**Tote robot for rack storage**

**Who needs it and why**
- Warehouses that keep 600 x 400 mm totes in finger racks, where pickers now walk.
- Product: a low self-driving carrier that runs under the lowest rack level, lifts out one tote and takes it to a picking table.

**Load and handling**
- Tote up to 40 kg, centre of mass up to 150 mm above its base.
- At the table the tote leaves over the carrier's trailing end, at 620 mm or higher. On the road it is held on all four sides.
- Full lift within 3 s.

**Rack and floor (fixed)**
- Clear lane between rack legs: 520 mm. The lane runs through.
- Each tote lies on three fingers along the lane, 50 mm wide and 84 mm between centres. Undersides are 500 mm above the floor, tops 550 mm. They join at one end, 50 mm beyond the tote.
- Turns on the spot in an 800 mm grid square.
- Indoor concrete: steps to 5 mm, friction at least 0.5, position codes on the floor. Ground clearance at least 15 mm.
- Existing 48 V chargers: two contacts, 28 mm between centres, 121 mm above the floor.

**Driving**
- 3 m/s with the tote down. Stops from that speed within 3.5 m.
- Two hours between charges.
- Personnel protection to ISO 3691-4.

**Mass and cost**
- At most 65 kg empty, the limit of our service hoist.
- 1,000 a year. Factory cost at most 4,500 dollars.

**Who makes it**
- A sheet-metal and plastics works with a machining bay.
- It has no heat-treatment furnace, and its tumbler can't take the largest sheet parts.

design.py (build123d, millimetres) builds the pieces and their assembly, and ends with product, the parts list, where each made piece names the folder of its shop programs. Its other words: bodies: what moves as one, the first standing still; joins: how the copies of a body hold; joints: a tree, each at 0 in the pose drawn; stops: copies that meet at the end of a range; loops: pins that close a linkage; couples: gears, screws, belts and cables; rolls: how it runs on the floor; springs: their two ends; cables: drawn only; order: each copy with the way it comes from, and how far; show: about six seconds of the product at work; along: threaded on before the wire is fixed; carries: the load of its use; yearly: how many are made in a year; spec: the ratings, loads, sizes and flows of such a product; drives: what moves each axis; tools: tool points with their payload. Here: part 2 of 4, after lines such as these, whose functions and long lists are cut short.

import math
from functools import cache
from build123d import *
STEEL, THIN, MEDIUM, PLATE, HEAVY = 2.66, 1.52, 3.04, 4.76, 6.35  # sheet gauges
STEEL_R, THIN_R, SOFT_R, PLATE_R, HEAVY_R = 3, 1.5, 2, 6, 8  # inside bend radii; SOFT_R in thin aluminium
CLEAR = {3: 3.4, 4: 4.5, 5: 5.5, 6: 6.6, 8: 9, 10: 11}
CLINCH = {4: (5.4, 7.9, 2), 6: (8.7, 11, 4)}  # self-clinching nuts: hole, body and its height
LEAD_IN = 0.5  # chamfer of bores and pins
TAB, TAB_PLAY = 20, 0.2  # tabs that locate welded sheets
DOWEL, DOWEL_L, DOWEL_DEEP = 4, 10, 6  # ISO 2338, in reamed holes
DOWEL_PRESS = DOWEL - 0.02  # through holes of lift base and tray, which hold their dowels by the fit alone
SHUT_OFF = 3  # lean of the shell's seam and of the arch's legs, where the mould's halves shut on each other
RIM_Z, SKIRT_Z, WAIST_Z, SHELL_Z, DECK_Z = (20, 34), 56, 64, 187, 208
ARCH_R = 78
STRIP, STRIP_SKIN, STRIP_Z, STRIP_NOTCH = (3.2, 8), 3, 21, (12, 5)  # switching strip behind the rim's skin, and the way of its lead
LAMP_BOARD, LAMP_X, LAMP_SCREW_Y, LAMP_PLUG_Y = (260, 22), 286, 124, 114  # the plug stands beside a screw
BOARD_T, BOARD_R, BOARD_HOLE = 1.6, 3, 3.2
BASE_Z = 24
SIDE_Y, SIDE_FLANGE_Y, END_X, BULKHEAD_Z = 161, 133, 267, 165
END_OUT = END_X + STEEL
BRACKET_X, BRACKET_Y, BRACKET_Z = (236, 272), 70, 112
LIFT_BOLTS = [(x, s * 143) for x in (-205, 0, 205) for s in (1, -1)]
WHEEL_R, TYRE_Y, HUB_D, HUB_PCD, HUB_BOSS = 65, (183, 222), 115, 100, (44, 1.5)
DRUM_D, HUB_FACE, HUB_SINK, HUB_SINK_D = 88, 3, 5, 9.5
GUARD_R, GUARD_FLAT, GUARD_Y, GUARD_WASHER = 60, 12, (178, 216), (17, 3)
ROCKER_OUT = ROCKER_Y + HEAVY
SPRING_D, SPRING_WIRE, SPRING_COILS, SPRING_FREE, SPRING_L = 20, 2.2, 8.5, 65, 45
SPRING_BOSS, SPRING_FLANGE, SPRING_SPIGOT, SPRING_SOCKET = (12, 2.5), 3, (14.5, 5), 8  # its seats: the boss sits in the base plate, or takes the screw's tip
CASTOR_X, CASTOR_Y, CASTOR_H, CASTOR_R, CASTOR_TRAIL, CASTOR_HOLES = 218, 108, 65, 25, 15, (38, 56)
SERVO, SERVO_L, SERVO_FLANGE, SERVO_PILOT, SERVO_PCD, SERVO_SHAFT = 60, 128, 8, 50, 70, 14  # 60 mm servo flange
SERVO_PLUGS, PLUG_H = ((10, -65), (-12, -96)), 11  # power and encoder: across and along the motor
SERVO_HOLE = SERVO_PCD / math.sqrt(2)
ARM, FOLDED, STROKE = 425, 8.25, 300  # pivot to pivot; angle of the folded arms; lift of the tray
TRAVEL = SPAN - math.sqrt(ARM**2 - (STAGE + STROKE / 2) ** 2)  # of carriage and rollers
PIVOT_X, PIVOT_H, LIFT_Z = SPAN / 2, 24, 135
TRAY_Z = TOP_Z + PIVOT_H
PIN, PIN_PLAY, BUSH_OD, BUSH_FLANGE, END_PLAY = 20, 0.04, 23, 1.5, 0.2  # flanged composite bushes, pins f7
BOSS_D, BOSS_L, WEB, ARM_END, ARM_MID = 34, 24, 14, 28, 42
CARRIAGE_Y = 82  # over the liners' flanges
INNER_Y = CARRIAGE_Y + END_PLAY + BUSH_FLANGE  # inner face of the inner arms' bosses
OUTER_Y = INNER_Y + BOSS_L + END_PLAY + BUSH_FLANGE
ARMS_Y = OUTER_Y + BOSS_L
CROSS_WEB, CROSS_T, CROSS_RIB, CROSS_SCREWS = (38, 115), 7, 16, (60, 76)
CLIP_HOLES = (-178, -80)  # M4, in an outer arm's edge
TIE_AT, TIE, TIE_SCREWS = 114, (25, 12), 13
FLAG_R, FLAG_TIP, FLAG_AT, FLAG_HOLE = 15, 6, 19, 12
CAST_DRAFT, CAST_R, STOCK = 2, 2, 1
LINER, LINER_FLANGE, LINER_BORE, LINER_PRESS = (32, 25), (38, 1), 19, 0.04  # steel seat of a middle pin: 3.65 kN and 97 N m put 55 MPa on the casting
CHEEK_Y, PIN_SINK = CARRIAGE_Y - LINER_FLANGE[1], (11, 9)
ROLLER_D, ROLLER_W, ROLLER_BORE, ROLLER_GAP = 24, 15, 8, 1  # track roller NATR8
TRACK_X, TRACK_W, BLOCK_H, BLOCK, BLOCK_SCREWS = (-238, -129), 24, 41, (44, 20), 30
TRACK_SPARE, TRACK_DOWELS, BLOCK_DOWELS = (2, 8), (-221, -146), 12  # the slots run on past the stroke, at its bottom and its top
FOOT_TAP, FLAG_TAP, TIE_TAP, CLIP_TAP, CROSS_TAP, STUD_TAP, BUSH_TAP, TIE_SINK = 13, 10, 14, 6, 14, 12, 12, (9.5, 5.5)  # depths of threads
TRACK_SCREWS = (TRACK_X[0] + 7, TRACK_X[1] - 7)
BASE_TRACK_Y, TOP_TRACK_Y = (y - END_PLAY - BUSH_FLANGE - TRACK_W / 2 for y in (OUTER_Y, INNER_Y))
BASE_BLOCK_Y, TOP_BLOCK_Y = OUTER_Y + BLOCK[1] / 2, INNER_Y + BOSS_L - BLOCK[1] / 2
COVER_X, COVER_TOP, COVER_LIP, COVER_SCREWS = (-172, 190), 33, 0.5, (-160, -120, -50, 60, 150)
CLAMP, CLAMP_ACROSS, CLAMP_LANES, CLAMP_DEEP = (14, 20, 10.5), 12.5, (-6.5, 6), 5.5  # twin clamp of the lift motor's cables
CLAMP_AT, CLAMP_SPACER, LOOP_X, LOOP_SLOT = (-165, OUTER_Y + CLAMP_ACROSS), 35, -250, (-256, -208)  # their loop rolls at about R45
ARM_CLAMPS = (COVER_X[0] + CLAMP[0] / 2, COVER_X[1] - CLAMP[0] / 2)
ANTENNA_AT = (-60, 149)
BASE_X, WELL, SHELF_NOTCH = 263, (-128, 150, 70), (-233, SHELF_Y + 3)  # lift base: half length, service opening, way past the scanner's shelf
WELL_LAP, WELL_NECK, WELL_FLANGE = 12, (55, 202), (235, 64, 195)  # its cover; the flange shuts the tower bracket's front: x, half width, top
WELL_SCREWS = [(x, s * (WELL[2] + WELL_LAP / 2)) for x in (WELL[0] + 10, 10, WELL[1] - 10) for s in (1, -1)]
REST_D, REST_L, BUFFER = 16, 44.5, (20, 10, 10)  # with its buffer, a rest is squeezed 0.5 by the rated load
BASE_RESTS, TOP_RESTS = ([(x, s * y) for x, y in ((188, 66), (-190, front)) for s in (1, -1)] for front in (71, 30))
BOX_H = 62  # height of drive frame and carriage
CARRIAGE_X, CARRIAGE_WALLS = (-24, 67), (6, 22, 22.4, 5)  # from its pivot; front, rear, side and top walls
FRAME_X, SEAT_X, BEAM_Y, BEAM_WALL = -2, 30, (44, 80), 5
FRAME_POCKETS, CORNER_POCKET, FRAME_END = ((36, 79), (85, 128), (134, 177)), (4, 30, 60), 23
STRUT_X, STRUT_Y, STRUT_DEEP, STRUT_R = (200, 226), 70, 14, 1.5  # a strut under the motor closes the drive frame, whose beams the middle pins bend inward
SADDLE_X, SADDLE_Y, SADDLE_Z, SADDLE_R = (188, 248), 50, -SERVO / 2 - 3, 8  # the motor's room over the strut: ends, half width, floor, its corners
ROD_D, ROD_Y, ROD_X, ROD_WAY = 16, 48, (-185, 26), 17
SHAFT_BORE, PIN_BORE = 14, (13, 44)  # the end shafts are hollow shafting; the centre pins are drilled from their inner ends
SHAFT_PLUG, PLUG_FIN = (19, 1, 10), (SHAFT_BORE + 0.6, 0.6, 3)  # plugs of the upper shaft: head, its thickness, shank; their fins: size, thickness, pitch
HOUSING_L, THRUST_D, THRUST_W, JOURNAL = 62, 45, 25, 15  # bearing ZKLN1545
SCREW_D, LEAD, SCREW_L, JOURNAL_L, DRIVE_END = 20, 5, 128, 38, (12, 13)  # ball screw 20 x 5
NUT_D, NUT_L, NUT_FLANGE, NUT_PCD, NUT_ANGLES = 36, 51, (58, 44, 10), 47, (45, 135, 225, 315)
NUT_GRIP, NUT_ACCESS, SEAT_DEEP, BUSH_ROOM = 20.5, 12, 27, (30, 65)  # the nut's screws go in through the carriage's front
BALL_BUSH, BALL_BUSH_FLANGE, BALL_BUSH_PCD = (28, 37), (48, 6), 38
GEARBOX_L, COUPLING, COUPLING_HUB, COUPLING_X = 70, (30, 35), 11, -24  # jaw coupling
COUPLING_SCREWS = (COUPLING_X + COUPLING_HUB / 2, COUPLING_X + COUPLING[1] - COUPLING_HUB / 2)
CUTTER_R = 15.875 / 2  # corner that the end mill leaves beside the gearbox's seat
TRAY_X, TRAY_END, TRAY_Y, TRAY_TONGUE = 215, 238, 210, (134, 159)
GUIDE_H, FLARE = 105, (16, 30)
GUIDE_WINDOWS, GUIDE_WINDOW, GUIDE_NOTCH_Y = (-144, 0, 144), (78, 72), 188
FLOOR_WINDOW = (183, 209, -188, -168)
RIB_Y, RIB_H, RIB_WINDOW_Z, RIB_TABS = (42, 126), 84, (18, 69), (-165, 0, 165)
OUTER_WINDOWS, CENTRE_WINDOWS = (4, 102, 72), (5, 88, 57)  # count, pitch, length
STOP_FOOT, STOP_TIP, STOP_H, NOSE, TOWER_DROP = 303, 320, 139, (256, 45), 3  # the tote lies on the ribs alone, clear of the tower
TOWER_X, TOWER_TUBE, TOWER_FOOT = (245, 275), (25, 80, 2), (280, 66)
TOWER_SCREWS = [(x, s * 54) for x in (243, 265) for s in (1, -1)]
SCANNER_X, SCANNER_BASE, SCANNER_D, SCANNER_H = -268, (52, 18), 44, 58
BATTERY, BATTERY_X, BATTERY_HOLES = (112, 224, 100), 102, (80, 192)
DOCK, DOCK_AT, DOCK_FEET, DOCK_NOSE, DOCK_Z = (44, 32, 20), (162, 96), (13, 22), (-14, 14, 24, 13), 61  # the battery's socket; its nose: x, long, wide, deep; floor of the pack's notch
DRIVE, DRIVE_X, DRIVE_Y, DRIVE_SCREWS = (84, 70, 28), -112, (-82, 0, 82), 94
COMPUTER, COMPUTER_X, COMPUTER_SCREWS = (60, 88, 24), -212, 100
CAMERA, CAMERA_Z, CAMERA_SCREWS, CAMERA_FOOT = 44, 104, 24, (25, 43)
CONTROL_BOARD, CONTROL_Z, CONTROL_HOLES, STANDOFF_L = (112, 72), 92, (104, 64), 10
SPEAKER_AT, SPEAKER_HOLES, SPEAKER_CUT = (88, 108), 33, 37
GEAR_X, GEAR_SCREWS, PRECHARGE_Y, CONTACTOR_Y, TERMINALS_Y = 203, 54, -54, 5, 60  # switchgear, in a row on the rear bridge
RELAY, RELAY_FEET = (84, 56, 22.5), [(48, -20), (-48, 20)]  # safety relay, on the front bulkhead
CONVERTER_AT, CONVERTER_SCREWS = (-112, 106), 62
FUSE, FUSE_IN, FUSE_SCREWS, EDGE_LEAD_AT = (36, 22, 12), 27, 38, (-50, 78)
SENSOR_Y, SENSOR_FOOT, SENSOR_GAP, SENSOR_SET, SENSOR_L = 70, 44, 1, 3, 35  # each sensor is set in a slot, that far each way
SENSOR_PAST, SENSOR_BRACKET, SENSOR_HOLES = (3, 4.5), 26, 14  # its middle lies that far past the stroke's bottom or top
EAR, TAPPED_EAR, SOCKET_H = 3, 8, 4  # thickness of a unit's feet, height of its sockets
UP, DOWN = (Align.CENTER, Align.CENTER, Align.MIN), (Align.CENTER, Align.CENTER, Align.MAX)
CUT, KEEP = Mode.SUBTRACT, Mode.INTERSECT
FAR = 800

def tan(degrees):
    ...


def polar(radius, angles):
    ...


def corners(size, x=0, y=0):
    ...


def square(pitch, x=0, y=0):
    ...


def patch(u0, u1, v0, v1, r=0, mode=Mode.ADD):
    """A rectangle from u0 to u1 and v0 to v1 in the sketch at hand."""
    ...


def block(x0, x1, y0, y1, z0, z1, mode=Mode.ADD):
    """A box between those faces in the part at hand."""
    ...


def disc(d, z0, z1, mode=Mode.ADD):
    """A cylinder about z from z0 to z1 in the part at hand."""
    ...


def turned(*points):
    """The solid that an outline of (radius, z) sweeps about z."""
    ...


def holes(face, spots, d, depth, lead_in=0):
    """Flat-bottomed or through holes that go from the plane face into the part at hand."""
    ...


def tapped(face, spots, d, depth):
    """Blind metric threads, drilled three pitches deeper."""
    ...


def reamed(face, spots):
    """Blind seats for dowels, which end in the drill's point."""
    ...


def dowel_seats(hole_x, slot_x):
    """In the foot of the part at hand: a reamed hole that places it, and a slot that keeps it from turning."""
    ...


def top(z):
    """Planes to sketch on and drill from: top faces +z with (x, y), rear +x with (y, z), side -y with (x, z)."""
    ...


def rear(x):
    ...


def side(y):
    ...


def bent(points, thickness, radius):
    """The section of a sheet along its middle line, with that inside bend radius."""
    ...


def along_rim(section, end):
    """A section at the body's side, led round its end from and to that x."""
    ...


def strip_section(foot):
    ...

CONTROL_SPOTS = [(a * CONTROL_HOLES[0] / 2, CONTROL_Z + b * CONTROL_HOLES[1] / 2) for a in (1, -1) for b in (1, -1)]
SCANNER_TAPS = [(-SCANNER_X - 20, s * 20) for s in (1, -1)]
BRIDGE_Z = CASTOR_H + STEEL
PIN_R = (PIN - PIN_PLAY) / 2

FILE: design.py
def spring_seat_profile():
    (boss, low), (spigot, high) = SPRING_BOSS, SPRING_SPIGOT
    tip = SPRING_FLANGE + high
    return [(spigot / 2 - 1, tip), (spigot / 2, tip - 1), (spigot / 2, SPRING_FLANGE), (SPRING_D / 2, SPRING_FLANGE),
            (SPRING_D / 2, 0), (boss / 2, 0), (boss / 2, LEAD_IN - low), (boss / 2 - LEAD_IN, -low)]


def make_spring_seat():
    with BuildPart() as seat:
        add(pin(spring_seat_profile()))
        holes(-top(-SPRING_BOSS[1]), [(0, 0)], CLEAR[6], SPRING_SOCKET)
    return seat.part


def make_rocker_spring():
    with BuildPart() as spring:
        disc(SPRING_D, 0, SPRING_L)
        Hole(SPRING_D / 2 - SPRING_WIRE)
    return spring.part


HUB_W, HUB_SCREWS = TYRE_Y[1] - TYRE_Y[0], polar(HUB_PCD / 2, range(40, 400, 60))


def make_wheel_hub():
    with BuildPart() as hub:
        disc(HUB_D, 0, HUB_W)
        chamfer(hub.edges().filter_by(GeomType.CIRCLE), LEAD_IN)
        add(turned((0, HUB_W), (HUB_BOSS[0] / 2 + HUB_BOSS[1], HUB_W), (HUB_BOSS[0] / 2, HUB_W + HUB_BOSS[1]), (0, HUB_W + HUB_BOSS[1])))
        holes(-top(0), [(0, 0)], DRUM_D, HUB_W - HUB_FACE, LEAD_IN)
        Hole(CLEAR[5] / 2)
        with Locations(top(HUB_W)), Locations(*HUB_SCREWS):
            CounterBoreHole(CLEAR[5] / 2, HUB_SINK_D / 2, HUB_SINK)
    return hub.part


def make_tyre():
    with BuildPart() as tyre:
        disc(2 * WHEEL_R, LEAD_IN, HUB_W - LEAD_IN)
        fillet(tyre.edges().filter_by(GeomType.CIRCLE), 4)
        Hole(HUB_D / 2)
    return tyre.part


GUARD_Z = LIFT_Z + GUARD_WASHER[1]


def make_wheel_guard():
    radius = GUARD_R + MEDIUM / 2
    with BuildPart() as guard:
        with BuildSketch(side(GUARD_Y[1])):
            with BuildLine():
                Line((-GUARD_FLAT, GUARD_Z + MEDIUM / 2), (GUARD_FLAT, GUARD_Z + MEDIUM / 2))
                CenterArc((GUARD_FLAT, GUARD_Z - GUARD_R), radius, 90, -75)
                CenterArc((-GUARD_FLAT, GUARD_Z - GUARD_R), radius, 90, 75)
            trace(line_width=MEDIUM)
        extrude(amount=GUARD_Y[1] - GUARD_Y[0], dir=(0, -1, 0))
        block(2 - GUARD_FLAT, GUARD_FLAT - 2, LIFT_BOLTS[0][1] - 9, GUARD_Y[0], GUARD_Z, GUARD_Z + MEDIUM)  # tongue under a bolt of the lift
        holes(top(GUARD_Z + MEDIUM), [(0, LIFT_BOLTS[0][1])], CLEAR[6], MEDIUM)
    return guard.part


# ======== Lift
def deck_spots(along_track, pitch, track_y, block_y):
    """Two places under each track and each pivot block."""
    return [(x, s * track_y) for x in along_track for s in (1, -1)] + [(PIVOT_X + a * pitch / 2, s * block_y) for a in (1, -1) for s in (1, -1)]


BASE_SCREWS, TRAY_SCREWS = (deck_spots(TRACK_SCREWS, BLOCK_SCREWS, *ys) + rests for ys, rests in (((BASE_TRACK_Y, BASE_BLOCK_Y), BASE_RESTS), ((TOP_TRACK_Y, TOP_BLOCK_Y), TOP_RESTS)))
BASE_DOWELS, TRAY_DOWELS = (deck_spots(TRACK_DOWELS, BLOCK_DOWELS, *ys) for ys in ((BASE_TRACK_Y, BASE_BLOCK_Y), (TOP_TRACK_Y, TOP_BLOCK_Y)))
SENSOR_X = (-PIVOT_X - SENSOR_PAST[0], TRAVEL - PIVOT_X + SENSOR_PAST[1])
SENSOR_FEET = [(s * SENSOR_HOLES / 2, SENSOR_FOOT + 8) for s in (1, -1)]
SENSOR_SCREWS = [(x + u, y) for x in SENSOR_X for u, y in SENSOR_FEET]
LIFT_TAPS = {4: SENSOR_SCREWS + WELL_SCREWS, 6: [(ANTENNA_AT[0], s * ANTENNA_AT[1]) for s in (1, -1)]}
SINK = (11.4, 90)  # countersink for ISO 10642 M5


def make_lift_base():
    with BuildPart() as base:
        with BuildSketch():
            patch(-BASE_X, BASE_X, -SIDE_Y + 3, SIDE_Y - 3, 6)
            patch(*WELL, -WELL[2], 15, CUT)
            patch(BRACKET_X[0] - 2, FAR / 2, -BRACKET_Y - 2, BRACKET_Y + 2, 5, CUT)
            patch(-FAR / 2, *SHELF_NOTCH, -SHELF_NOTCH[1], 5, CUT)
            patch(*LOOP_SLOT, OUTER_Y, ARMS_Y, 8, CUT)  # way of the lift motor's cables
            with Locations(*LIFT_BOLTS):
                Circle(CLEAR[6] / 2, mode=CUT)
        extrude(amount=-PLATE)
        with Locations(*[Location((x, y, -PLATE), (180, 0, 0)) for x, y in BASE_SCREWS]):
            CounterSinkHole(CLEAR[5] / 2, SINK[0] / 2, counter_sink_angle=SINK[1])
        for d, spots in (*LIFT_TAPS.items(), (DOWEL_PRESS, BASE_DOWELS), (CLEAR[4], [CLAMP_AT])):
            holes(top(0), spots, d, PLATE)
    return base.part


def make_well_cover():
    """It shuts the lift's well against the electrics under it."""
    (x0, x1, y), (neck, root), (end, wide, high) = WELL, WELL_NECK, WELL_FLANGE
    with BuildPart() as cover:
        with BuildSketch():
            patch(x0 - WELL_LAP, x1 + WELL_LAP, -y - WELL_LAP, y + WELL_LAP, 6)
            patch(x1, root, -neck, neck)
            with Locations(*WELL_SCREWS):
                Circle(CLEAR[4] / 2, mode=CUT)
        extrude(amount=THIN)
        with BuildSketch(Plane.XZ):
            add(bent([(root, THIN / 2), (end - THIN / 2, THIN / 2), (end - THIN / 2, high - LIFT_Z)], THIN, SOFT_R))
        extrude(amount=wide, both=True)
    return cover.part


def make_lift_rest():
    """Four stand under the carriage and the drive frame, four hang from the tray over them: folded, the lift lies on these and not on its screw."""
    with BuildPart() as rest:
        disc(REST_D, 0, REST_L)
        chamfer(rest.edges().filter_by(GeomType.CIRCLE), LEAD_IN)
        tapped(-top(0), [(0, 0)], 5, FOOT_TAP)
        tapped(top(REST_L), [(0, 0)], 6, STUD_TAP)
    return rest.part


def make_pivot_block():
    with BuildPart() as pivot:
        with BuildSketch(Plane.XZ) as shape:
            patch(-BLOCK[0] / 2, BLOCK[0] / 2, 0, BLOCK_H)
            fillet(shape.vertices().group_by(Axis.Y)[-1], 12)
        extrude(amount=BLOCK[1] / 2, both=True)
        holes(side(-BLOCK[1] / 2), [(0, PIVOT_H)], PIN, BLOCK[1], LEAD_IN)
        tapped(-top(0), [(s * BLOCK_SCREWS / 2, 0) for s in (1, -1)], 5, FOOT_TAP)
        dowel_seats(BLOCK_DOWELS / 2, -BLOCK_DOWELS / 2)
        holes(rear(BLOCK[0] / 2), [(0, PIVOT_H)], 5, BLOCK[0] / 2)  # set screw
    return pivot.part


SLOT = (TRAVEL + sum(TRACK_SPARE) + ROLLER_D, ROLLER_D + 0.2)
SLOT_X = (TRAVEL + TRACK_SPARE[1] - TRACK_SPARE[0]) / 2 - PIVOT_X


def make_track():
    with BuildPart() as track:
        with BuildSketch(Plane.XZ) as shape:
            patch(*TRACK_X, 0, BLOCK_H)
            fillet(shape.vertices().group_by(Axis.Y)[-1], 3)
            with Locations((SLOT_X, PIVOT_H)):
                SlotOverall(*SLOT, mode=CUT)
        extrude(amount=TRACK_W / 2, both=True)
        tapped(-top(0), [(x, 0) for x in TRACK_SCREWS], 5, FOOT_TAP)
        dowel_seats(*TRACK_DOWELS)
    return track.part


def drafted(shape, z, up, down):
    """A sketch on the parting at z, drawn up and down with the castings' draft."""
    with BuildPart() as part:
        for amount in (up, -down):
            if amount:
                extrude(top(z) * shape, amount=abs(amount), dir=(0, 0, math.copysign(1, amount)), taper=CAST_DRAFT)
    return part.part


def teardrop(big, small):
    (c, s), = polar(1, [math.degrees(math.acos((small - big) / FLAG_AT))])
    with BuildSketch() as shape:
        Circle(big)
        Polygon((big * c, big * s), (small * c - FLAG_AT, small * s), (small * c - FLAG_AT, -small * s), (big * c, -big * s), align=None)
        with Locations((-FLAG_AT, 0)):
            Circle(small)
    return shape.sketch


ARM_FACE = BOSS_L - 1  # outer face of an outer arm's web, over its bosses' inner faces
ARM_PARTING = ARM_FACE - WEB / 2
ARM_ENDS = [(s * ARM / 2, 0) for s in (1, -1)]
TIE_HOLES = [(TIE_AT + s * TIE_SCREWS / 2, 0) for s in (1, -1)]
CLIP_SPOTS = [(x, (ARM_MID - (ARM_MID - ARM_END) * abs(2 * x / ARM)) / 2, ARM_PARTING) for x in CLIP_HOLES]


@cache
def cast_outer_arm():
    with BuildSketch() as web:
        Polygon(*[(s * x, s * y / 2) for s in (1, -1) for x, y in ((ARM / 2, -ARM_END), (ARM / 2, ARM_END), (0, ARM_MID))], align=None)
    with BuildSketch() as bosses:
        with Locations(*ARM_ENDS):
            Circle(BOSS_D / 2)
        add(teardrop(BOSS_D / 2, FLAG_TIP + 1))
    with BuildSketch() as pad, Locations((TIE_AT, 0)):
        RectangleRounded(TIE[0] + 6, TIE[1] + 6, 4)
    with BuildPart() as arm:
        add(drafted(web.sketch, ARM_PARTING, WEB / 2, WEB / 2))
        add(drafted(bosses.sketch, ARM_PARTING, BOSS_L + STOCK - ARM_PARTING, ARM_PARTING + STOCK))
        add(drafted(pad.sketch, ARM_PARTING, 0, ARM_PARTING + STOCK))
        back = arm.faces().filter_by(Plane.XY).group_by(Axis.Z)[1]
        fillet(back.edges().filter_by(lambda edge: edge.length < ARM / 4), CAST_R)
    return arm.part


def make_outer_arm():
    with BuildPart() as arm:
        add(cast_outer_arm())
        block(-FAR, FAR, -FAR, FAR, 0, BOSS_L, mode=KEEP)
        holes(top(BOSS_L), ARM_ENDS, BUSH_OD, BOSS_L, LEAD_IN)
        holes(-top(0), ARM_ENDS, BUSH_OD, 2, LEAD_IN)
        holes(top(BOSS_L), [(0, 0)], PIN, BOSS_L, LEAD_IN)
        tapped(top(BOSS_L), [(-FLAG_AT, 0)], 5, FLAG_TAP)
        holes(top(ARM_FACE), TIE_HOLES, CLEAR[5], ARM_FACE)
        holes(top(ARM_FACE), TIE_HOLES, *TIE_SINK)
        reamed(-top(0), [(TIE_AT, 0)])
        for x, y, z in CLIP_SPOTS:
            tapped(-side(y + 0.1), [(x, -z)], 4, CLIP_TAP)
    return arm.part


def make_cable_arm():
    """The outer arm with threads for the cable cover."""
    with BuildPart() as arm:
        add(make_outer_arm())
        holes(top(ARM_FACE), [(x, 0) for x in COVER_SCREWS], 4, WEB)
    return arm.part


def make_cable_cover():
    y, z = COVER_TOP - THIN / 2, ARM_FACE + THIN / 2
    with BuildPart() as cover:
        with BuildSketch(rear(COVER_X[0])):
            add(bent([(-8, z), (y, z), (y, COVER_LIP), (COVER_TOP - 9, COVER_LIP)], THIN, SOFT_R))
        extrude(amount=COVER_X[1] - COVER_X[0])
        with BuildSketch(top(ARM_FACE)):
            patch(-FLAG_AT - 12, 22, -30, 20, 10)
        extrude(amount=THIN, mode=CUT)
        holes(top(ARM_FACE + THIN), [(x, 0) for x in COVER_SCREWS], CLEAR[4], THIN)
        holes(side(COVER_TOP - THIN), [(x, CLAMP_ACROSS) for x in ARM_CLAMPS], CLEAR[4], THIN)
    return cover.part


def arm_section(x, y, width, depth):
    """Across an inner arm: drafted both ways from the parting."""
    less = depth / 2 * tan(CAST_DRAFT)
    with BuildSketch(rear(x)) as section:
        Polygon(*[(y + s * (width / 2 - d), s * h) for s in (1, -1) for d, h in ((less, -depth / 2), (0, 0), (less, depth / 2))], align=None)
    return section.sketch


INNER_BOSSES = (-ARM / 2, 0, ARM / 2)
INNER_FACE = INNER_Y + (BOSS_L + WEB + 1) / 2
CROSS_SPOTS = [Plane(origin=(x, s * INNER_FACE, -CROSS_T / 2), z_dir=(0, s, 0)) for s in (1, -1) for x in CROSS_SCREWS]

@cache
def cast_inner_frame():
    y, (x0, x1) = INNER_Y + BOSS_L / 2, CROSS_WEB
    with BuildPart() as frame:
        loft([arm_section(x, y, WEB + 1, depth) for x, depth in zip(INNER_BOSSES, (ARM_END, ARM_MID, ARM_END))], ruled=True)
        pads = Solid.extrude(arm_section(-ARM, y, BOSS_L + 2 * STOCK + 1, BOSS_D + 2).face(), (2 * ARM, 0, 0))
        for x in INNER_BOSSES:
            add(Solid.make_cylinder(BOSS_D / 2, 2 * y, Plane(origin=(x, 0, 0), z_dir=(0, 1, 0))) & pads)
        mirror(about=Plane.XZ)
        with BuildSketch(Plane.XZ) as web:  # cross web with a rib along each edge
            less = CROSS_RIB * tan(CAST_DRAFT + 1)
            Polygon((x0, 0), (x0 + less, -CROSS_RIB), (x0 + CROSS_T, -CROSS_RIB), (x0 + CROSS_T + less, -CROSS_T), (x1 - CROSS_T - less, -CROSS_T),
                    (x1 - CROSS_T, -CROSS_RIB), (x1 - less, -CROSS_RIB), (x1, 0), align=None)
            fillet(web.vertices().group_by(Axis.Y)[1], 3)
        extrude(amount=y, both=True)
    return frame.part


def make_inner_frame():
    with BuildPart() as frame:
        add(cast_inner_frame())
        for s in (1, -1):
            for x in INNER_BOSSES:
                for y, way in ((INNER_Y, -1), (INNER_Y + BOSS_L, 1)):
                    block(x - BOSS_D / 2 - 1, x + BOSS_D / 2 + 1, s * y, s * (y + 3 * way), -BOSS_D, BOSS_D, mode=CUT)
        holes(side(-INNER_Y - BOSS_L), [(x, 0) for x in INNER_BOSSES], BUSH_OD, 2 * (INNER_Y + BOSS_L), LEAD_IN)
        holes(-side(INNER_Y + BOSS_L), [(x, 0) for x in INNER_BOSSES], BUSH_OD, 2, LEAD_IN)
        for spot in CROSS_SPOTS:  # the cross web's screws; arms and web are cast as one
            tapped(spot, [(0, 0)], 5, CROSS_TAP)
            holes(spot, [(0, 0)], 5, SINK[0] / 2, (SINK[0] - 5) / 2)
    return frame.part


def make_tie_bar():
    with BuildPart() as bar:
        Box(*TIE, 2 * OUTER_Y)
        for end in (top(OUTER_Y), -top(-OUTER_Y)):
            tapped(end, [(s * TIE_SCREWS / 2, 0) for s in (1, -1)], 5, TIE_TAP)
            reamed(end, [(0, 0)])
    return bar.part


def ground_rod(d, length):
    with BuildPart() as rod:
        disc(d, 0, length)
        chamfer(rod.edges().filter_by(GeomType.CIRCLE), 1)
    return rod.part


def make_end_shaft():
    with BuildPart() as shaft:
        add(ground_rod(PIN - PIN_PLAY, 2 * ARMS_Y))
        Hole(SHAFT_BORE / 2)
    return shaft.part


def make_guide_rod():
    return ground_rod(ROD_D - 0.01, ROD_X[1] - ROD_X[0])


CENTRE_PIN_PROFILE = [(FLAG_HOLE / 2 - 1.6, STEEL), (FLAG_HOLE / 2 - 0.1, STEEL - 1.5), (FLAG_HOLE / 2 - 0.1, 0), (PIN_R, 0), (PIN_R, INNER_Y - ARMS_Y + 1), (PIN_R - 1, INNER_Y - ARMS_Y)]
MIDDLE_PIN_L = ARMS_Y + END_PLAY - CARRIAGE_Y + LINER_BORE  # its screw draws it onto the liner's floor, and the arms keep their end play
MIDDLE_PIN_PROFILE = [(14, 2.5), (15, 1.5), (15, 0), (PIN_R, 0), (PIN_R, 2 - MIDDLE_PIN_L), (PIN_R - 1, -MIDDLE_PIN_L)]
LINER_R = (LINER[0] + LINER_PRESS) / 2
LINER_PROFILE = [(LINER_FLANGE[0] / 2, 0), (LINER_FLANGE[0] / 2, -LINER_FLANGE[1]), (LINER_R, -LINER_FLANGE[1]), (LINER_R, 1 - LINER[1]), (LINER[0] / 2 - 1, -LINER[1])]
ROLLER_Z = -BOSS_L - BUSH_FLANGE - END_PLAY - ROLLER_GAP  # the roller's outer face, from the pin's head
CLIP_Z = ROLLER_Z - ROLLER_W
ROLLER_SEAT = BUSH_OD + 0.04  # ground, and pressed into a bore of H7 with retaining compound
ROLLER_PIN_PROFILE = [(12.5, 2.5), (13.5, 1.5), (13.5, 0), (ROLLER_SEAT / 2, 0), (ROLLER_SEAT / 2, 1 - BOSS_L), (BUSH_OD / 2 - 1, -BOSS_L), (8, -BOSS_L), (8, ROLLER_Z),
                      (ROLLER_BORE / 2, ROLLER_Z), (ROLLER_BORE / 2, CLIP_Z), (3.8, CLIP_Z), (3.8, CLIP_Z - 0.9), (ROLLER_BORE / 2, CLIP_Z - 0.9),
                      (ROLLER_BORE / 2, CLIP_Z - 2.5), (ROLLER_BORE / 2 - LEAD_IN, CLIP_Z - 3)]  # groove to DIN 471
SENSOR_FACE = ARMS_Y + ROLLER_PIN_PROFILE[-1][1] - SENSOR_GAP  # the lift's sensors see the end of a base roller's pin


def pin(profile):
    with BuildPart() as part:
        with BuildSketch(Plane.XZ):
            Polygon((0, profile[0][1]), *profile, (0, profile[-1][1]), align=None)
        revolve(axis=Axis.Z)
    return part.part


def make_centre_pin():
    with BuildPart() as part:
        add(pin(CENTRE_PIN_PROFILE))
        holes(-top(CENTRE_PIN_PROFILE[-1][1]), [(0, 0)], *PIN_BORE)
    return part.part


def make_middle_pin():
    with BuildPart() as part:
        add(pin(MIDDLE_PIN_PROFILE))
        with Locations(top(MIDDLE_PIN_PROFILE[0][1])):
            CounterBoreHole(CLEAR[6] / 2, PIN_SINK[0] / 2, PIN_SINK[1])
    return part.part


def make_pin_liner():
    with BuildPart() as liner:
        add(pin(LINER_PROFILE))
        holes(top(0), [(0, 0)], PIN, LINER_BORE, LEAD_IN)
        Hole(3)  # M6
    return liner.part


def make_roller_pin():
    return pin(ROLLER_PIN_PROFILE)


def make_pin_flag():
    with BuildPart() as flag:
        with BuildSketch():
            add(teardrop(FLAG_R, FLAG_TIP))
            Circle(FLAG_HOLE / 2, mode=CUT)
            with Locations((-FLAG_AT, 0)):
                Circle(CLEAR[5] / 2, mode=CUT)
        extrude(amount=STEEL)
    return flag.part


NUT_SCREWS = [(y, z) for z, y in polar(NUT_PCD / 2, NUT_ANGLES)]
BALL_BUSH_SCREWS = [spot for s in (1, -1) for spot in square(BALL_BUSH_PCD / math.sqrt(2), s * ROD_Y)]
RODS = [(s * ROD_Y, 0) for s in (1, -1)]
ROD_SET_X, LINER_SEAT = (FRAME_X + SEAT_X) / 2, LINER[1] - LINER_FLANGE[1] + 1.5
CAST_LESS = BOX_H * tan(CAST_DRAFT)  # what the draft takes over a box's height


@cache
def cast_carriage():
    (x0, x1), (front, back, cheek, roof) = CARRIAGE_X, CARRIAGE_WALLS
    with BuildSketch() as body:
        patch(x0, x1 + STOCK + CAST_LESS, -CHEEK_Y - STOCK - CAST_LESS, CHEEK_Y + STOCK + CAST_LESS)
        fillet(body.vertices(), 3)
    with BuildSketch() as pocket:
        patch(x0 + front, x1 - back, cheek - CHEEK_Y, CHEEK_Y - cheek, 5)
        patch(BUSH_ROOM[0], x1 - back, -BUSH_ROOM[1], BUSH_ROOM[1], 5)
    with BuildPart() as carriage:
        add(drafted(body.sketch, -BOX_H / 2, BOX_H, 0))
        add(drafted(pocket.sketch, -BOX_H / 2, BOX_H - roof, 0), mode=CUT)
        fillet(carriage.edges().group_by(Axis.Z)[-2], CAST_R)
    return carriage.part


def make_carriage():
    x0, x1 = CARRIAGE_X
    with BuildPart() as carriage:
        add(cast_carriage())
        block(-FAR, x1, -CHEEK_Y, CHEEK_Y, -FAR, FAR, mode=KEEP)
        for spots, seat, way in (([(0, 0)], NUT_D, SCREW_D + 4), (RODS, BALL_BUSH[0], ROD_WAY)):
            holes(rear(x1), spots, seat, SEAT_DEEP, LEAD_IN)
            holes(rear(x1), spots, way, x1 - x0)
        holes(rear(x1), NUT_SCREWS, CLEAR[6], NUT_GRIP)
        holes(-rear(x0), NUT_SCREWS, NUT_ACCESS, x1 - x0 - NUT_GRIP)
        tapped(rear(x1), BALL_BUSH_SCREWS, 4, BUSH_TAP)
        for cheek in (side(-CHEEK_Y), -side(CHEEK_Y)):
            holes(cheek, [(0, 0)], LINER[0], LINER_SEAT, LEAD_IN)
    return carriage.part


def motor_saddle():
    """The room over the drive frame's strut. It opens upward, and the die's halves shut on each other along its sides."""
    with BuildPart() as room:
        with BuildSketch(top(BOX_H / 2)):
            patch(*SADDLE_X, -SADDLE_Y, SADDLE_Y, SADDLE_R + 4)
        extrude(amount=BOX_H / 2 - SADDLE_Z, dir=(0, 0, -1), taper=SHUT_OFF)
        fillet(room.edges().group_by(Axis.Z)[0], SADDLE_R)
    return room.part


@cache
def cast_drive_frame():
    (y0, y1), wide, x1 = BEAM_Y, CHEEK_Y + STOCK + CAST_LESS, PIVOT_X + FRAME_END
    half = [(FRAME_X - STOCK - CAST_LESS, y1), (PIVOT_X - 28, y1), (PIVOT_X - 20, wide), (x1, wide), (x1, y0), (SEAT_X + STOCK + CAST_LESS, y0)]
    with BuildSketch() as body:
        Polygon(*[(x, -y) for x, y in half], *half[::-1], align=None)
        fillet(body.vertices(), 5)
    with BuildSketch() as pockets:
        for a, b, y in (*[(*span, y0 + BEAM_WALL) for span in FRAME_POCKETS], CORNER_POCKET):
            for s in (1, -1):
                patch(a, b, s * y, s * (y1 - BEAM_WALL), 5)
    with BuildPart() as frame:
        add(drafted(body.sketch, BOX_H / 2, 0, BOX_H))
        add(drafted(pockets.sketch, BOX_H / 2, 0, BOX_H - BEAM_WALL), mode=CUT)
        fillet(frame.edges().group_by(Axis.Z)[1], CAST_R)
        with BuildSketch() as strut:
            patch(*STRUT_X, -STRUT_Y, STRUT_Y, 5)
        add(drafted(strut.sketch, BOX_H / 2, 0, BOX_H + STRUT_DEEP))
        fillet(frame.edges(Select.NEW).group_by(Axis.Z)[0], STRUT_R)
        add(motor_saddle(), mode=CUT)
    return frame.part


def make_drive_frame():
    with BuildPart() as frame:
        add(cast_drive_frame())
        block(FRAME_X, FAR, -CHEEK_Y, CHEEK_Y, -FAR, FAR, mode=KEEP)
        with BuildSketch(), Locations((SEAT_X + CUTTER_R, 0)):  # seat of the gearbox
            SlotOverall(2 * (BEAM_Y[0] - 3), 2 * CUTTER_R, rotation=90)
        extrude(amount=BOX_H, both=True, mode=CUT)
        face = -rear(FRAME_X)
        holes(face, [(0, 0)], SERVO_PILOT, SEAT_X - FRAME_X, LEAD_IN)
        holes(face, square(SERVO_HOLE), CLEAR[6], SEAT_X - FRAME_X)
        holes(face, RODS, ROD_D, ROD_X[1] - FRAME_X, LEAD_IN)
        for cheek in (side(-CHEEK_Y), -side(CHEEK_Y)):
            holes(cheek, [(PIVOT_X, 0)], LINER[0], LINER_SEAT, LEAD_IN)
        holes(top(BOX_H / 2), [(ROD_SET_X, s * ROD_Y) for s in (1, -1)], 6, BOX_H / 2)
    return frame.part


HOUSING_CORNER, HOUSING_BORE, HOUSING_SPIGOT, KEY_HOLE = 6, 40, (SERVO_PILOT - 0.04, 4), 12


def make_bearing_housing():
    with BuildPart() as housing:
        with BuildSketch():
            RectangleRounded(BOX_H, BOX_H, HOUSING_CORNER)
        extrude(amount=HOUSING_L)
        disc(HOUSING_SPIGOT[0], -HOUSING_SPIGOT[1], 0)
        Hole(HOUSING_BORE / 2)
        holes(top(HOUSING_L), [(0, 0)], THRUST_D, THRUST_W, LEAD_IN)
        holes(top(HOUSING_L), square(SERVO_HOLE), CLEAR[6], HOUSING_L)
        holes(rear(BOX_H / 2), [(0, FRAME_X - COUPLING_SCREWS[0])], KEY_HOLE, BOX_H / 2)  # key hole over the coupling's screw
    return housing.part


def make_bearing_cap():
    with BuildPart() as cap:
        with BuildSketch():
            RectangleRounded(BOX_H + 2, BOX_H + 2, HOUSING_CORNER)
            Circle(18, mode=CUT)
            with Locations(*square(SERVO_HOLE)):
                Circle(CLEAR[6] / 2, mode=CUT)
        extrude(amount=HEAVY)
    return cap.part


def make_sensor_bracket():
    y, z = SENSOR_Y - THIN / 2, THIN / 2
    with BuildPart() as bracket:
        with BuildSketch(Plane.YZ):
            add(bent([(SENSOR_FOOT, z), (y, z), (y, PIVOT_H + 10)], THIN, THIN_R))
        extrude(amount=SENSOR_BRACKET / 2, both=True)
        with BuildSketch(side(SENSOR_Y)), Locations((0, PIVOT_H)):
            SlotCenterToCenter(2 * SENSOR_SET, 8.4)
        extrude(amount=THIN, mode=CUT)
        holes(top(THIN), SENSOR_FEET, CLEAR[4], THIN)
    return bracket.part


# ======== Tray and tower
def make_tray():
    y, z, (out, up) = TRAY_Y - PLATE / 2, PLATE / 2, FLARE
    with BuildPart() as tray:
        with BuildSketch(Plane.YZ):
            add(bent([(-y - out, GUIDE_H + up), (-y, GUIDE_H), (-y, z), (y, z), (y, GUIDE_H), (y + out, GUIDE_H + up)], PLATE, PLATE_R))
        extrude(amount=TRAY_X, both=True)
        with BuildSketch():
            Polygon(*[(s * x, s * v) for s in (1, -1) for x, v in ((TRAY_X, -TRAY_TONGUE[1]), (TRAY_END, -TRAY_TONGUE[0]), (TRAY_END, TRAY_TONGUE[0]), (TRAY_X, TRAY_TONGUE[1]))], align=None)
        extrude(amount=PLATE, dir=(0, 0, 1))
        with BuildSketch():
            with Locations(*[(x, s * v) for x in RIB_TABS for v in RIB_Y for s in (1, -1)]):
                Rectangle(TAB + TAB_PLAY, PLATE + TAB_PLAY)
            patch(*FLOOR_WINDOW, 3)
        extrude(amount=PLATE, mode=CUT)
        for s, places in ((1, GUIDE_WINDOWS), (-1, GUIDE_WINDOWS[:2])):  # the guide at -y keeps its third field, for the type plate
            for x in places:
                x0, x1 = x - GUIDE_WINDOW[0] / 2, x + GUIDE_WINDOW[0] / 2
                with BuildSketch(side(s * y)):
                    patch(x0, x1, -20, GUIDE_WINDOW[1], 8)
                extrude(amount=PLATE + PLATE_R, both=True, mode=CUT)
                with BuildSketch():
                    patch(x0, x1, s * GUIDE_NOTCH_Y, s * FAR / 2, 5)
                extrude(amount=PLATE, mode=CUT)
        with Locations(*[(x, v, PLATE) for x, v in TRAY_SCREWS]):
            CounterSinkHole(CLEAR[5] / 2, SINK[0] / 2, counter_sink_angle=SINK[1])
        holes(top(PLATE), TRAY_DOWELS, DOWEL_PRESS, PLATE)
    return tray.part


def rib(points, windows):
    count, pitch, length = windows
    with BuildPart() as part:
        with BuildSketch():
            Polygon(*points, align=None)
            for x in RIB_TABS:
                patch(x - TAB / 2, x + TAB / 2, 1, PLATE)
            with Locations((0, sum(RIB_WINDOW_Z) / 2)), GridLocations(pitch, 0, count, 1):
                RectangleRounded(length, RIB_WINDOW_Z[1] - RIB_WINDOW_Z[0], 6, mode=CUT)
        extrude(amount=PLATE / 2, both=True)
    return part.part


def make_outer_rib():
    return rib([(-TRAY_X, PLATE), (TRAY_X, PLATE), (TRAY_X, RIB_H - 2), (TRAY_X - 2, RIB_H), (2 - TRAY_X, RIB_H), (-TRAY_X, RIB_H - 2)], OUTER_WINDOWS)


def make_centre_rib():
    return rib([(-TRAY_END, PLATE), (TRAY_END, PLATE), (TRAY_END, RIB_H - 2), (TRAY_END - 2, RIB_H), (-STOP_FOOT, RIB_H), (4 - STOP_TIP, STOP_H), (-STOP_TIP, STOP_H),
                (-STOP_TIP, NOSE[1]), (-NOSE[0], NOSE[1])], CENTRE_WINDOWS)


TOWER_H = TRAY_Z + RIB_H - TOWER_DROP - DECK_Z


def make_tower_stop():
    (x0, x1), tip = TOWER_X, TRAY_Z + STOP_H - DECK_Z
    with BuildPart() as stop:
        with BuildSketch():
            Polygon((x0, 0), (x1, 0), (x1, TOWER_H - 35), (x1 + 8, TOWER_H - 27), (STOP_TIP, TOWER_H - 27), (STOP_TIP, tip), (STOP_TIP - 4, tip), (STOP_FOOT, TOWER_H), (x0, TOWER_H), align=None)
        extrude(amount=PLATE / 2, both=True)
    return stop.part


def make_tower_tube():
    deep, wide, wall = TOWER_TUBE
    with BuildPart() as tube:
        with BuildSketch():
            Rectangle(deep, wide)
            Rectangle(deep - 2 * wall, wide - 2 * wall, mode=CUT)
        extrude(amount=TOWER_H - PLATE)
    return tube.part


def make_tower_cap():
    with BuildPart() as cap:
        Box(*TOWER_TUBE[:2], PLATE, align=UP)
    return cap.part


def make_tower_foot():
    with BuildPart() as foot:
        with BuildSketch():
            patch(BRACKET_X[0], TOWER_FOOT[0], -TOWER_FOOT[1], TOWER_FOOT[1], 5)
            with Locations(*TOWER_SCREWS, (TOWER_X[0] + TOWER_TUBE[0] / 2, 0)):  # the middle one vents the tube
                Circle(CLEAR[5] / 2, mode=CUT)
        extrude(amount=-HEAVY)
    return foot.part


# ======== Circuit boards
def board(size, spots):
    with BuildPart() as part:
        with BuildSketch():
            RectangleRounded(*size, BOARD_R)
            with Locations(*spots):
                Circle(BOARD_HOLE / 2, mode=CUT)
        extrude(amount=BOARD_T)
    return part.part


CONTROL_MOUNTS = [(y, z - CONTROL_Z) for y, z in CONTROL_SPOTS]
LAMP_MOUNTS = [(s * LAMP_SCREW_Y, 0) for s in (1, -1)]


def make_control_board():
    return board(CONTROL_BOARD, CONTROL_MOUNTS)


def make_lamp_board():
    return board(LAMP_BOARD, LAMP_MOUNTS)


# ======== Bought units, to their catalogue sizes
KEY_AF = {3: 2.5, 4: 3, 5: 4, 6: 5, 10: 8}
CAP_HEAD = {3: 5.5, 4: 7, 5: 8.5, 6: 10, 10: 16}


def screw(head, d, length, key, sunk):
    """A screw from the outline of its head, with a hexagon socket."""
    with BuildPart() as part:
        add(turned((0, head[0][1]), *head, (d / 2, d / 8 - length), (0.38 * d, -length), (0, -length)))
        with BuildSketch(top(head[0][1])):
            RegularPolygon(key / 2, 6, major_radius=False)
        extrude(amount=-sunk, mode=CUT)
    return part.part


def cap_screw(d, length):
    r = CAP_HEAD[d] / 2
    return screw([(r - d / 12, d), (r, 0.9 * d), (r, 0), (d / 2, 0)], d, length, KEY_AF[d], 0.55 * d)


def button_screw(d, length):
    return screw([(0.38 * d, 0.55 * d), (0.72 * d, 0.36 * d), (0.95 * d, 0.08 * d), (0.95 * d, 0), (d / 2, 0)], d, length, 0.6 * d, 0.33 * d)


def sunk_screw(d, length):
    return screw([(1.12 * d, 0), (d / 2, -0.62 * d)], d, length, 0.6 * d, 0.44 * d)


def set_screw(d, length):
    return screw([(d / 2, 0)], d, length, d / 2, 0.39 * length)


def hex_bolt(d, length, flats, head):
    with BuildPart() as bolt:
        add(pin([(d / 2, 0), (d / 2, d / 10 - length), (0.4 * d, -length)]))
        with BuildSketch():
            RegularPolygon(flats / 2, 6, major_radius=False)
        extrude(amount=head)
    return bolt.part


def flange_bolt(d, length):
    with BuildPart() as bolt:
        add(turned((0, 1.8), (0.8 * d, 1.8), (1.18 * d, 1), (1.18 * d, 0), (d / 2, 0), (d / 2, d / 8 - length), (0.38 * d, -length), (0, -length)))
        with BuildSketch():
            RegularPolygon(0.8 * d, 6, major_radius=False)
        extrude(amount=1.08 * d)
    return bolt.part


def dowel():
    r = DOWEL / 2
    return pin([(r - 0.4, DOWEL_L), (r, DOWEL_L - 0.4), (r, 0.4), (r - 0.4, 0)])


def tapping_screw(d, length):
    with BuildPart() as part:
        add(turned((0, 0.83 * d), (0.64 * d, 0.83 * d), (0.94 * d, 0.48 * d), (0.94 * d, 0), (d / 2, 0), (d / 2, 0.8 * d - length), (0.1 * d, -length), (0, -length)))
        with Locations((0, 0, 0.83 * d)), PolarLocations(0, 2, angular_range=180):
            Box(d, 0.2 * d, 0.9 * d, mode=CUT)
    return part.part


def ring(bore, *steps):
    """A sleeve, washer or bush of that bore from steps of (diameter, z0, z1)."""
    with BuildPart() as part:
        for step in steps:
            disc(*step)
        disc(bore, -FAR, FAR, CUT)
    return part.part


def clinch_nut(d):
    hole, body, height = CLINCH[d]
    return ring(d, (hole, -0.9, 0), (body, 0, height))


def nut(d, flats, height, collar=0):
    with BuildPart() as part:
        with BuildSketch():
            RegularPolygon(flats / 2, 6, major_radius=False)
        extrude(amount=height)
        if collar:
            disc(flats - 1, height, height + collar)
        Hole(d / 2)
    return part.part


def sockets(face, spots, size):
    """Keyed plugs in their sockets, standing on that face of the unit at hand."""
    with BuildSketch(face) as plugs:
        with Locations(*spots):
            Rectangle(*size)
            with Locations((size[0] / 2, 0)):
                Rectangle(2, 2)
    extrude(plugs.sketch, amount=SOCKET_H)


def feet(spots, size, tap=False):
    """Lugs with a hole or a thread for M4 each, on the underside of the unit at hand."""
    with BuildSketch() as lugs:
        with Locations(*spots):
            RectangleRounded(*size, 2)
            Circle(2 if tap else CLEAR[4] / 2, mode=CUT)
    extrude(lugs.sketch, amount=TAPPED_EAR if tap else EAR)


def keyed(d, z0, z1, key, mode=Mode.ADD):
    """A shaft end with its parallel key to DIN 6885; as a cut, the bore that takes it."""
    disc(d, z0, z1, mode)
    block(0, d / 2 + 0.4 * key, -key / 2, key / 2, z0, z1, mode)


SHAFT_L, GEAR_SQUARE = 30, square(SERVO_HOLE)


def servo_case():
    with BuildPart() as case:
        with BuildSketch() as body:
            Rectangle(SERVO, SERVO)
            chamfer(body.vertices(), 2)
        extrude(amount=-SERVO_L)
        with BuildSketch(top(-SERVO_FLANGE)), Locations(*square(SERVO)):  # way of the screws
            RectangleRounded(22, 22, 5)
        extrude(amount=-SERVO_L, mode=CUT)
        with BuildSketch(top(20 - SERVO_L)):  # seam of the encoder's cap
            Rectangle(SERVO + 2, SERVO + 2)
            Rectangle(SERVO - 2, SERVO - 2, mode=CUT)
        extrude(amount=1, mode=CUT)
        disc(SERVO_PILOT, 0, 2.5)
        holes(top(0), GEAR_SQUARE, CLEAR[5], SERVO_FLANGE)
        holes(top(2.5), [(0, 0)], SERVO_SHAFT + 0.1, 90)
        disc(28.2, -62.1, -19.9, CUT)
        for y, z in SERVO_PLUGS:
            block(SERVO / 2, SERVO / 2 + PLUG_H, y - 8, y + 8, z - 9, z + 9)
    return case.part


def servo_shaft():
    with BuildPart() as shaft:
        disc(SERVO_SHAFT, -80, 6)
        disc(28, -62, -20)  # rotor
        keyed(SERVO_SHAFT, 6, SHAFT_L, 5)
    return shaft.part


REDUCER_FLANGE = (112, TYRE_Y[0] - ROCKER_OUT - 7, TYRE_Y[0] - ROCKER_OUT)
DRUM_END = REDUCER_FLANGE[2] + HUB_W - HUB_FACE


def reducer_housing():
    with BuildPart() as housing:
        disc(SERVO_PILOT, -2, 0)
        disc(80, 0, DRUM_END - 7.1)
        Hole(10)
        disc(24.2, -0.1, DRUM_END, CUT)
        holes(-top(0), GEAR_SQUARE, 5, 10)
    return housing.part


def reducer_output():
    with BuildPart() as output:
        disc(*REDUCER_FLANGE)
        disc(DRUM_D - 0.04, REDUCER_FLANGE[2], DRUM_END)
        disc(80.2, 0, DRUM_END - 7, CUT)
        holes(top(REDUCER_FLANGE[2]), HUB_SCREWS, 5, 7)
        holes(top(DRUM_END), [(0, 0)], 5, 7)
    return output.part


def gear_input(z0, z1):
    """A reducer's clamping hub, which takes the motor's shaft."""
    with BuildPart() as hub:
        disc(24, z0, z1)
        keyed(SERVO_SHAFT, z0, z0 + SHAFT_L - 3, 5, CUT)
    return hub.part


def gearbox_case():
    with BuildPart() as case:
        with BuildSketch() as body:
            Rectangle(SERVO, SERVO)
            chamfer(body.vertices(), 1.5)
        extrude(amount=-GEARBOX_L)
        disc(SERVO_PILOT, 0, 3)
        holes(-top(-GEARBOX_L), [(0, 0)], SERVO_PILOT, 3)
        disc(24.2, -GEARBOX_L, 0, CUT)
        Hole(7.1)
        holes(top(0), GEAR_SQUARE, 6, 21)
        holes(-top(-GEARBOX_L), GEAR_SQUARE, 5, 12)
    return case.part


def gearbox_output():
    with BuildPart() as shaft:
        disc(24, -33, -0.1)
        disc(SERVO_SHAFT, -0.1, 8)
        keyed(SERVO_SHAFT, 8, SHAFT_L, 5)
    return shaft.part


JAW, SPIDER_PLAY = 45, 1.5  # angle of a jaw; room before its tip


def jaws(turn, z0, z1, mode=Mode.ADD):
    """Two opposite jaws of the coupling, in the part at hand."""
    with BuildSketch(top(z0)) as shape:
        with PolarLocations(0, 2, turn):
            Polygon((0, 0), *polar(COUPLING[0], (-JAW / 2, JAW / 2)), align=None)
        Circle(COUPLING[0] / 2, mode=KEEP)
        Circle(8, mode=CUT)
    extrude(shape.sketch, amount=z1 - z0, dir=(0, 0, 1), mode=mode)


def coupling_hub(bore, key, turn):
    """Its z = 0 is its outer end."""
    d, length = COUPLING
    with BuildPart() as hub:
        disc(d, 0, COUPLING_HUB)
        jaws(turn, COUPLING_HUB, length - COUPLING_HUB - SPIDER_PLAY)
        keyed(bore, 0, COUPLING_HUB, key, CUT)
        holes(rear(d / 2), [(0, COUPLING_HUB / 2)], 4, d / 2)
    return hub.part


def coupling_spider():
    d, length = COUPLING
    with BuildPart() as spider:
        add(ring(10, (d - 0.4, COUPLING_HUB, length - COUPLING_HUB)))
        for turn in (0, 90):
            jaws(turn, 0, length, CUT)
    return spider.part


def ball_screw():
    with BuildPart() as spindle:
        disc(SCREW_D, 0, SCREW_L)
        chamfer(spindle.edges().sort_by(Axis.Z)[-1], 1.5)
        disc(JOURNAL, -JOURNAL_L, 0)
        disc(DRIVE_END[0], -JOURNAL_L - 2, -JOURNAL_L)
        keyed(DRIVE_END[0], -JOURNAL_L - DRIVE_END[1], -JOURNAL_L - 2, 4)
    return spindle.part


def ball_nut():
    d, flats, thick = NUT_FLANGE
    with BuildPart() as body:
        with BuildSketch():
            Circle(d / 2)
            Rectangle(d, flats, mode=KEEP)
            with Locations(*polar(NUT_PCD / 2, NUT_ANGLES)):
                Circle(3, mode=CUT)
        extrude(amount=-thick)
        disc(NUT_D, 0, NUT_L - thick)
        Hole(SCREW_D / 2)
    return body.part


def shaft_nut():
    with BuildPart() as body:
        add(ring(JOURNAL, (30, 0, 8), (25, 8, 10)))
        with PolarLocations(15, 4):
            Box(4, 4, 16, mode=CUT)
    return body.part


def ball_bush():
    (d, length), (flange, thick) = BALL_BUSH, BALL_BUSH_FLANGE
    with BuildPart() as bush:
        add(ring(ROD_D + 0.04, (flange, -thick, 0), (d, 0, length - thick)))
        holes(top(0), square(BALL_BUSH_PCD / math.sqrt(2)), CLEAR[4], thick)
    return bush.part


def circlip():
    with BuildPart() as clip:
        with BuildSketch():
            with Locations((0, 0.3)):
                Circle(5)
            patch(-3.3, 3.3, -6.3, -2.3, 0.8)
            Circle(3.8, mode=CUT)
            patch(-0.9, 0.9, -8, 0, mode=CUT)
            with Locations((-2.1, -5.2), (2.1, -5.2)):
                Circle(0.6, mode=CUT)
        extrude(amount=0.8)
    return clip.part


CASTOR_PLATE, CASTOR_T = (52, 70), 4


def castor_plate():
    with BuildPart() as plate:
        with BuildSketch():
            RectangleRounded(*CASTOR_PLATE, 6)
            with Locations(*corners(CASTOR_HOLES)):
                Circle(CLEAR[6] / 2, mode=CUT)
        extrude(amount=-CASTOR_T)
        disc(30, -12, -CASTOR_T)
    return plate.part


def castor_fork():
    axle = CASTOR_R - CASTOR_H
    with BuildPart() as fork:
        with BuildSketch(Plane.XZ):
            Polygon((-18, -13), (20, -13), (CASTOR_TRAIL + 10, axle), (CASTOR_TRAIL - 10, axle), align=None)
            with Locations((CASTOR_TRAIL, axle)):
                Circle(10)
                Circle(4.05, mode=CUT)
        extrude(amount=5.8, both=True)
        disc(44, -14, -CASTOR_T - 0.1)
        disc(30.2, -12.1, 0, CUT)
    return fork.part


def castor_wheels():
    half = [(CASTOR_R - 2, 22), (CASTOR_R, 20), (CASTOR_R, 8), (CASTOR_R - 2, 6), (4, 6)]
    return turned((0, 22), *half, *[(r, -z) for r, z in half[::-1]], (0, -22))


def rubber_buffer():
    d, high, stud = BUFFER
    return turned((0, high), (d / 2 - 1, high), (d / 2, high - 1), (d / 2, 0), (3, 0), (3, -stud), (0, -stud))


def cable_clamp():
    with BuildPart() as clamp:
        with Locations((0, -0.5)):
            Box(*CLAMP, align=DOWN)
        chamfer(clamp.edges().filter_by(Axis.X), 1)
        Hole(2)
        for d, across in zip((6, 5), CLAMP_LANES):
            holes(rear(CLAMP[0] / 2), [(across, -CLAMP_DEEP)], d, CLAMP[0])
    return clamp.part


def switching_strip():
    return along_rim(strip_section(STRIP_Z), ARCH_R + 3)


def antenna():
    return turned((0, 45), (3, 45), (4.5, 43), (5, 12), (7, 10), (7, 0), (3, 0), (3, -9), (0, -9))


def battery():
    length, width, height = BATTERY
    with BuildPart() as pack:
        with BuildSketch():
            RectangleRounded(length, width, 6)
        extrude(amount=height)
        chamfer(pack.edges().group_by(Axis.Z)[-1], 2)
        holes(-top(0), corners(BATTERY_HOLES), 4, 8)
        with Locations((DOCK_AT[0] - BATTERY_X, DOCK_AT[1], -BASE_Z)):  # notch, and in its floor the recess of the contacts
            x, long, wide, deep = DOCK_NOSE
            block(-DOCK[0] / 2 - 3, DOCK[0], -DOCK[1] / 2 - 3, DOCK[1], DOCK_Z, FAR, CUT)
            block(x - long / 2 - 0.1, x + long / 2 + 0.1, -wide / 2 - 0.1, wide / 2 + 0.1, BRIDGE_Z - deep - 0.5, FAR, CUT)
    return pack.part


LOW_BUS_Z, DOCK_BUS = 77, (3, 15)
DOCK_REAR, DOCK_TOP = {"charge plus": -10, "charge minus": 0, "plus": 11}, {"minus": (6, -8), "switch": (-12, 8)}


def battery_socket():
    """The pack plugs in as it rises on its hatch."""
    x, long, wide, deep = DOCK_NOSE
    with BuildPart() as socket:
        Box(*DOCK, align=UP)
        with Locations((x, 0)):
            Box(long, wide, deep, align=DOWN)
        chamfer(socket.edges().group_by(Axis.Z)[0], 2)
        feet([(DOCK_FEET[0], s * DOCK_FEET[1]) for s in (1, -1)], (11, 13))
        sockets(rear(DOCK[0] / 2), [(y, LOW_BUS_Z - BRIDGE_Z) for y in DOCK_REAR.values()], (6, 9))
        sockets(top(DOCK[2]), DOCK_TOP.values(), (7, 9))
        sockets(side(-DOCK[1] / 2), [DOCK_BUS], (7, 7))
    return socket.part


DRIVE_HEAD, DRIVE_FEED, DRIVE_BUS, DRIVE_OUT = (26, 52), -23, (-36, 22), (15, 40)  # terminal housing; where its sockets lie

def servo_drive():
    length, width, height = DRIVE
    with BuildPart() as drive:
        Box(*DRIVE, align=UP)
        with Locations((DRIVE_HEAD[0] / 2 + 1, 0, height)), GridLocations(0, 8, 1, 8):  # cooling fins
            Box(length - DRIVE_HEAD[0] - 2, 5, 12, mode=CUT)
        block(-length / 2, DRIVE_HEAD[0] - length / 2, -width / 2, width / 2, height, DRIVE_HEAD[1])
        feet([(s * DRIVE_SCREWS / 2, 0) for s in (1, -1)], (11, 24), tap=True)
        sockets(top(DRIVE_HEAD[1]), [(DRIVE_FEED, 0)], (9, 16))
        sockets(top(DRIVE_HEAD[1]), [(DRIVE_BUS[0], s * DRIVE_BUS[1]) for s in (1, -1)], (8, 12))
        sockets(rear(DRIVE_HEAD[0] - length / 2), [(s * DRIVE_OUT[0], DRIVE_OUT[1]) for s in (1, -1)], (18, 10))
    return drive.part


COMPUTER_SOCKETS = {"board": (-222, 37), "camera": (-187, -8), "scanner": (-237, 0), "right": (-187, 38), "left": (-187, -38)}


def computer():
    with BuildPart() as box:
        Box(*COMPUTER, align=UP)
        feet([(0, s * COMPUTER_SCREWS / 2) for s in (1, -1)], (24, 13), tap=True)
        sockets(top(COMPUTER[2]), [(x - COMPUTER_X, y) for x, y in COMPUTER_SOCKETS.values()], (7, 9))
    return box.part


def camera():
    with BuildPart() as box:
        Box(CAMERA, CAMERA, 30, align=DOWN)
        add(turned((0, -30), (19, -30), (19, -38), (9, -38), (9, -46), (7, -46), (7, -44), (0, -44)))  # ring light and lens
        holes(top(0), [(0, s * CAMERA_SCREWS / 2) for s in (1, -1)], 4, 9)
        sockets(-rear(-CAMERA / 2), [(-8, 12)], (10, 10))
    return box.part


def scanner():
    (wide, high), r = SCANNER_BASE, SCANNER_D / 2
    with BuildPart() as body:
        with BuildSketch():
            RectangleRounded(wide, wide, 5)
        extrude(amount=high)
        add(turned((0, high), (r, high), (r, high + 14), (r - 1.5, high + 15), (r - 1.5, SCANNER_H - 8), (r, SCANNER_H - 7), (r, SCANNER_H - 2), (r - 2, SCANNER_H), (0, SCANNER_H)))
        with Locations(*[(-x - SCANNER_X, y, high) for x, y in SCANNER_TAPS]):
            CounterBoreHole(CLEAR[3] / 2, 3, 3)
    return body.part


def speaker():
    with BuildPart() as body:
        with BuildSketch():
            RectangleRounded(40, 40, 3)
            with Locations(*square(SPEAKER_HOLES)):
                Circle(1.6, mode=CUT)
        extrude(amount=0.8)
        add(turned((0, 0), (17.9, 0), (16.5, -8), (15, -8), (15, -18), (0, -18)))
        add(turned((0, 1), (16.5, 1), (5.5, -4.5), (0, -3)), mode=CUT)
    return body.part


def switchgear(size, inlets, outlets):
    """A block on two lugs, with terminals on its -y and +y faces at (x, height over the floor)."""
    with BuildPart() as unit:
        with BuildSketch():
            RectangleRounded(*size[:2], 3)
        extrude(amount=size[2])
        feet([(s * GEAR_SCREWS / 2, 0) for s in (1, -1)], (11, 14))
        for y, spots in ((-size[1] / 2, inlets), (size[1] / 2 + SOCKET_H, outlets)):
            if spots:
                sockets(side(y), [(x, z - BRIDGE_Z) for x, z in spots], (7, 9))
    return unit.part


PRECHARGE, CONTACTOR, TERMINALS, BUS_Z, COIL_Z = (44, 20, 28), (44, 32, 42), (44, 20, 40), 88, 104
PRECHARGE_LEADS = [(x, LOW_BUS_Z) for x in (-14, 0, 14)]  # switched side, coil, battery side
FUSE_LEADS, FUSE_LEAD_X = {"out": -9, "in": 1}, 254


def fuse_holder():
    wide, high, out = FUSE
    with BuildPart() as holder:
        block(-wide / 2, wide / 2, -high / 2, high / 2, -FUSE_IN, out)
        block(-wide, wide, -high, SOCKET_H - high / 2, -FAR, -6, CUT)
        feet([(0, s * FUSE_SCREWS / 2) for s in (1, -1)], (14, 17))
        for x, d in ((-7, 18), (10, 11)):  # caps of the two fuses
            with Locations((x, 0)):
                disc(d, out, out + 8)
        sockets(side(SOCKET_H - high / 2), [(x, FUSE_LEAD_X - END_OUT) for x in FUSE_LEADS.values()], (6, 9))
        sockets(-top(-FUSE_IN), [(0, 0)], (7, 7))
    return holder.part


RELAY_X, RELAY_LEADS, SCANNER_LEAD_X = -END_OUT - RELAY[2] / 2, {"board": 114, "stop": 104, "start": 94, "edge": 84}, -277


def safety_relay():
    wide, high, deep = RELAY
    with BuildPart() as relay:
        Box(*RELAY, align=UP)
        feet(RELAY_FEET, (13, 14))
        sockets(rear(wide / 2), [(z - CONTROL_Z, deep / 2 + 1) for z in RELAY_LEADS.values()], (6, 9))
        sockets(side(-high / 2), [(0, deep / 2)], (9, 7))
        sockets(side(high / 2 + SOCKET_H), [(0, -SCANNER_LEAD_X - END_OUT)], (9, 7))
    return relay.part


CONVERTER, CONVERTER_SOCKETS = (50, 40, 22), {"out": (-128, 109), "plus": (-96, 112), "minus": (-96, 100)}


def converter():
    with BuildPart() as box:
        Box(*CONVERTER, align=UP)
        feet([(s * CONVERTER_SCREWS / 2, 0) for s in (1, -1)], (13, 14))
        sockets(top(CONVERTER[2]), [(CONVERTER_AT[0] - y, z - CONVERTER_AT[1]) for y, z in CONVERTER_SOCKETS.values()], (10, 8))
    return box.part


def shaft_plug():
    with BuildPart() as cap:
        disc(SHAFT_PLUG[0], 0, SHAFT_PLUG[1])
        disc(SHAFT_BORE - 3, -SHAFT_PLUG[2], 0)
        for i in (1, 2, 3):
            disc(PLUG_FIN[0], -i * PLUG_FIN[2], PLUG_FIN[1] - i * PLUG_FIN[2])
        disc(SHAFT_BORE - 6, -SHAFT_PLUG[2], -1, CUT)
    return cap.part
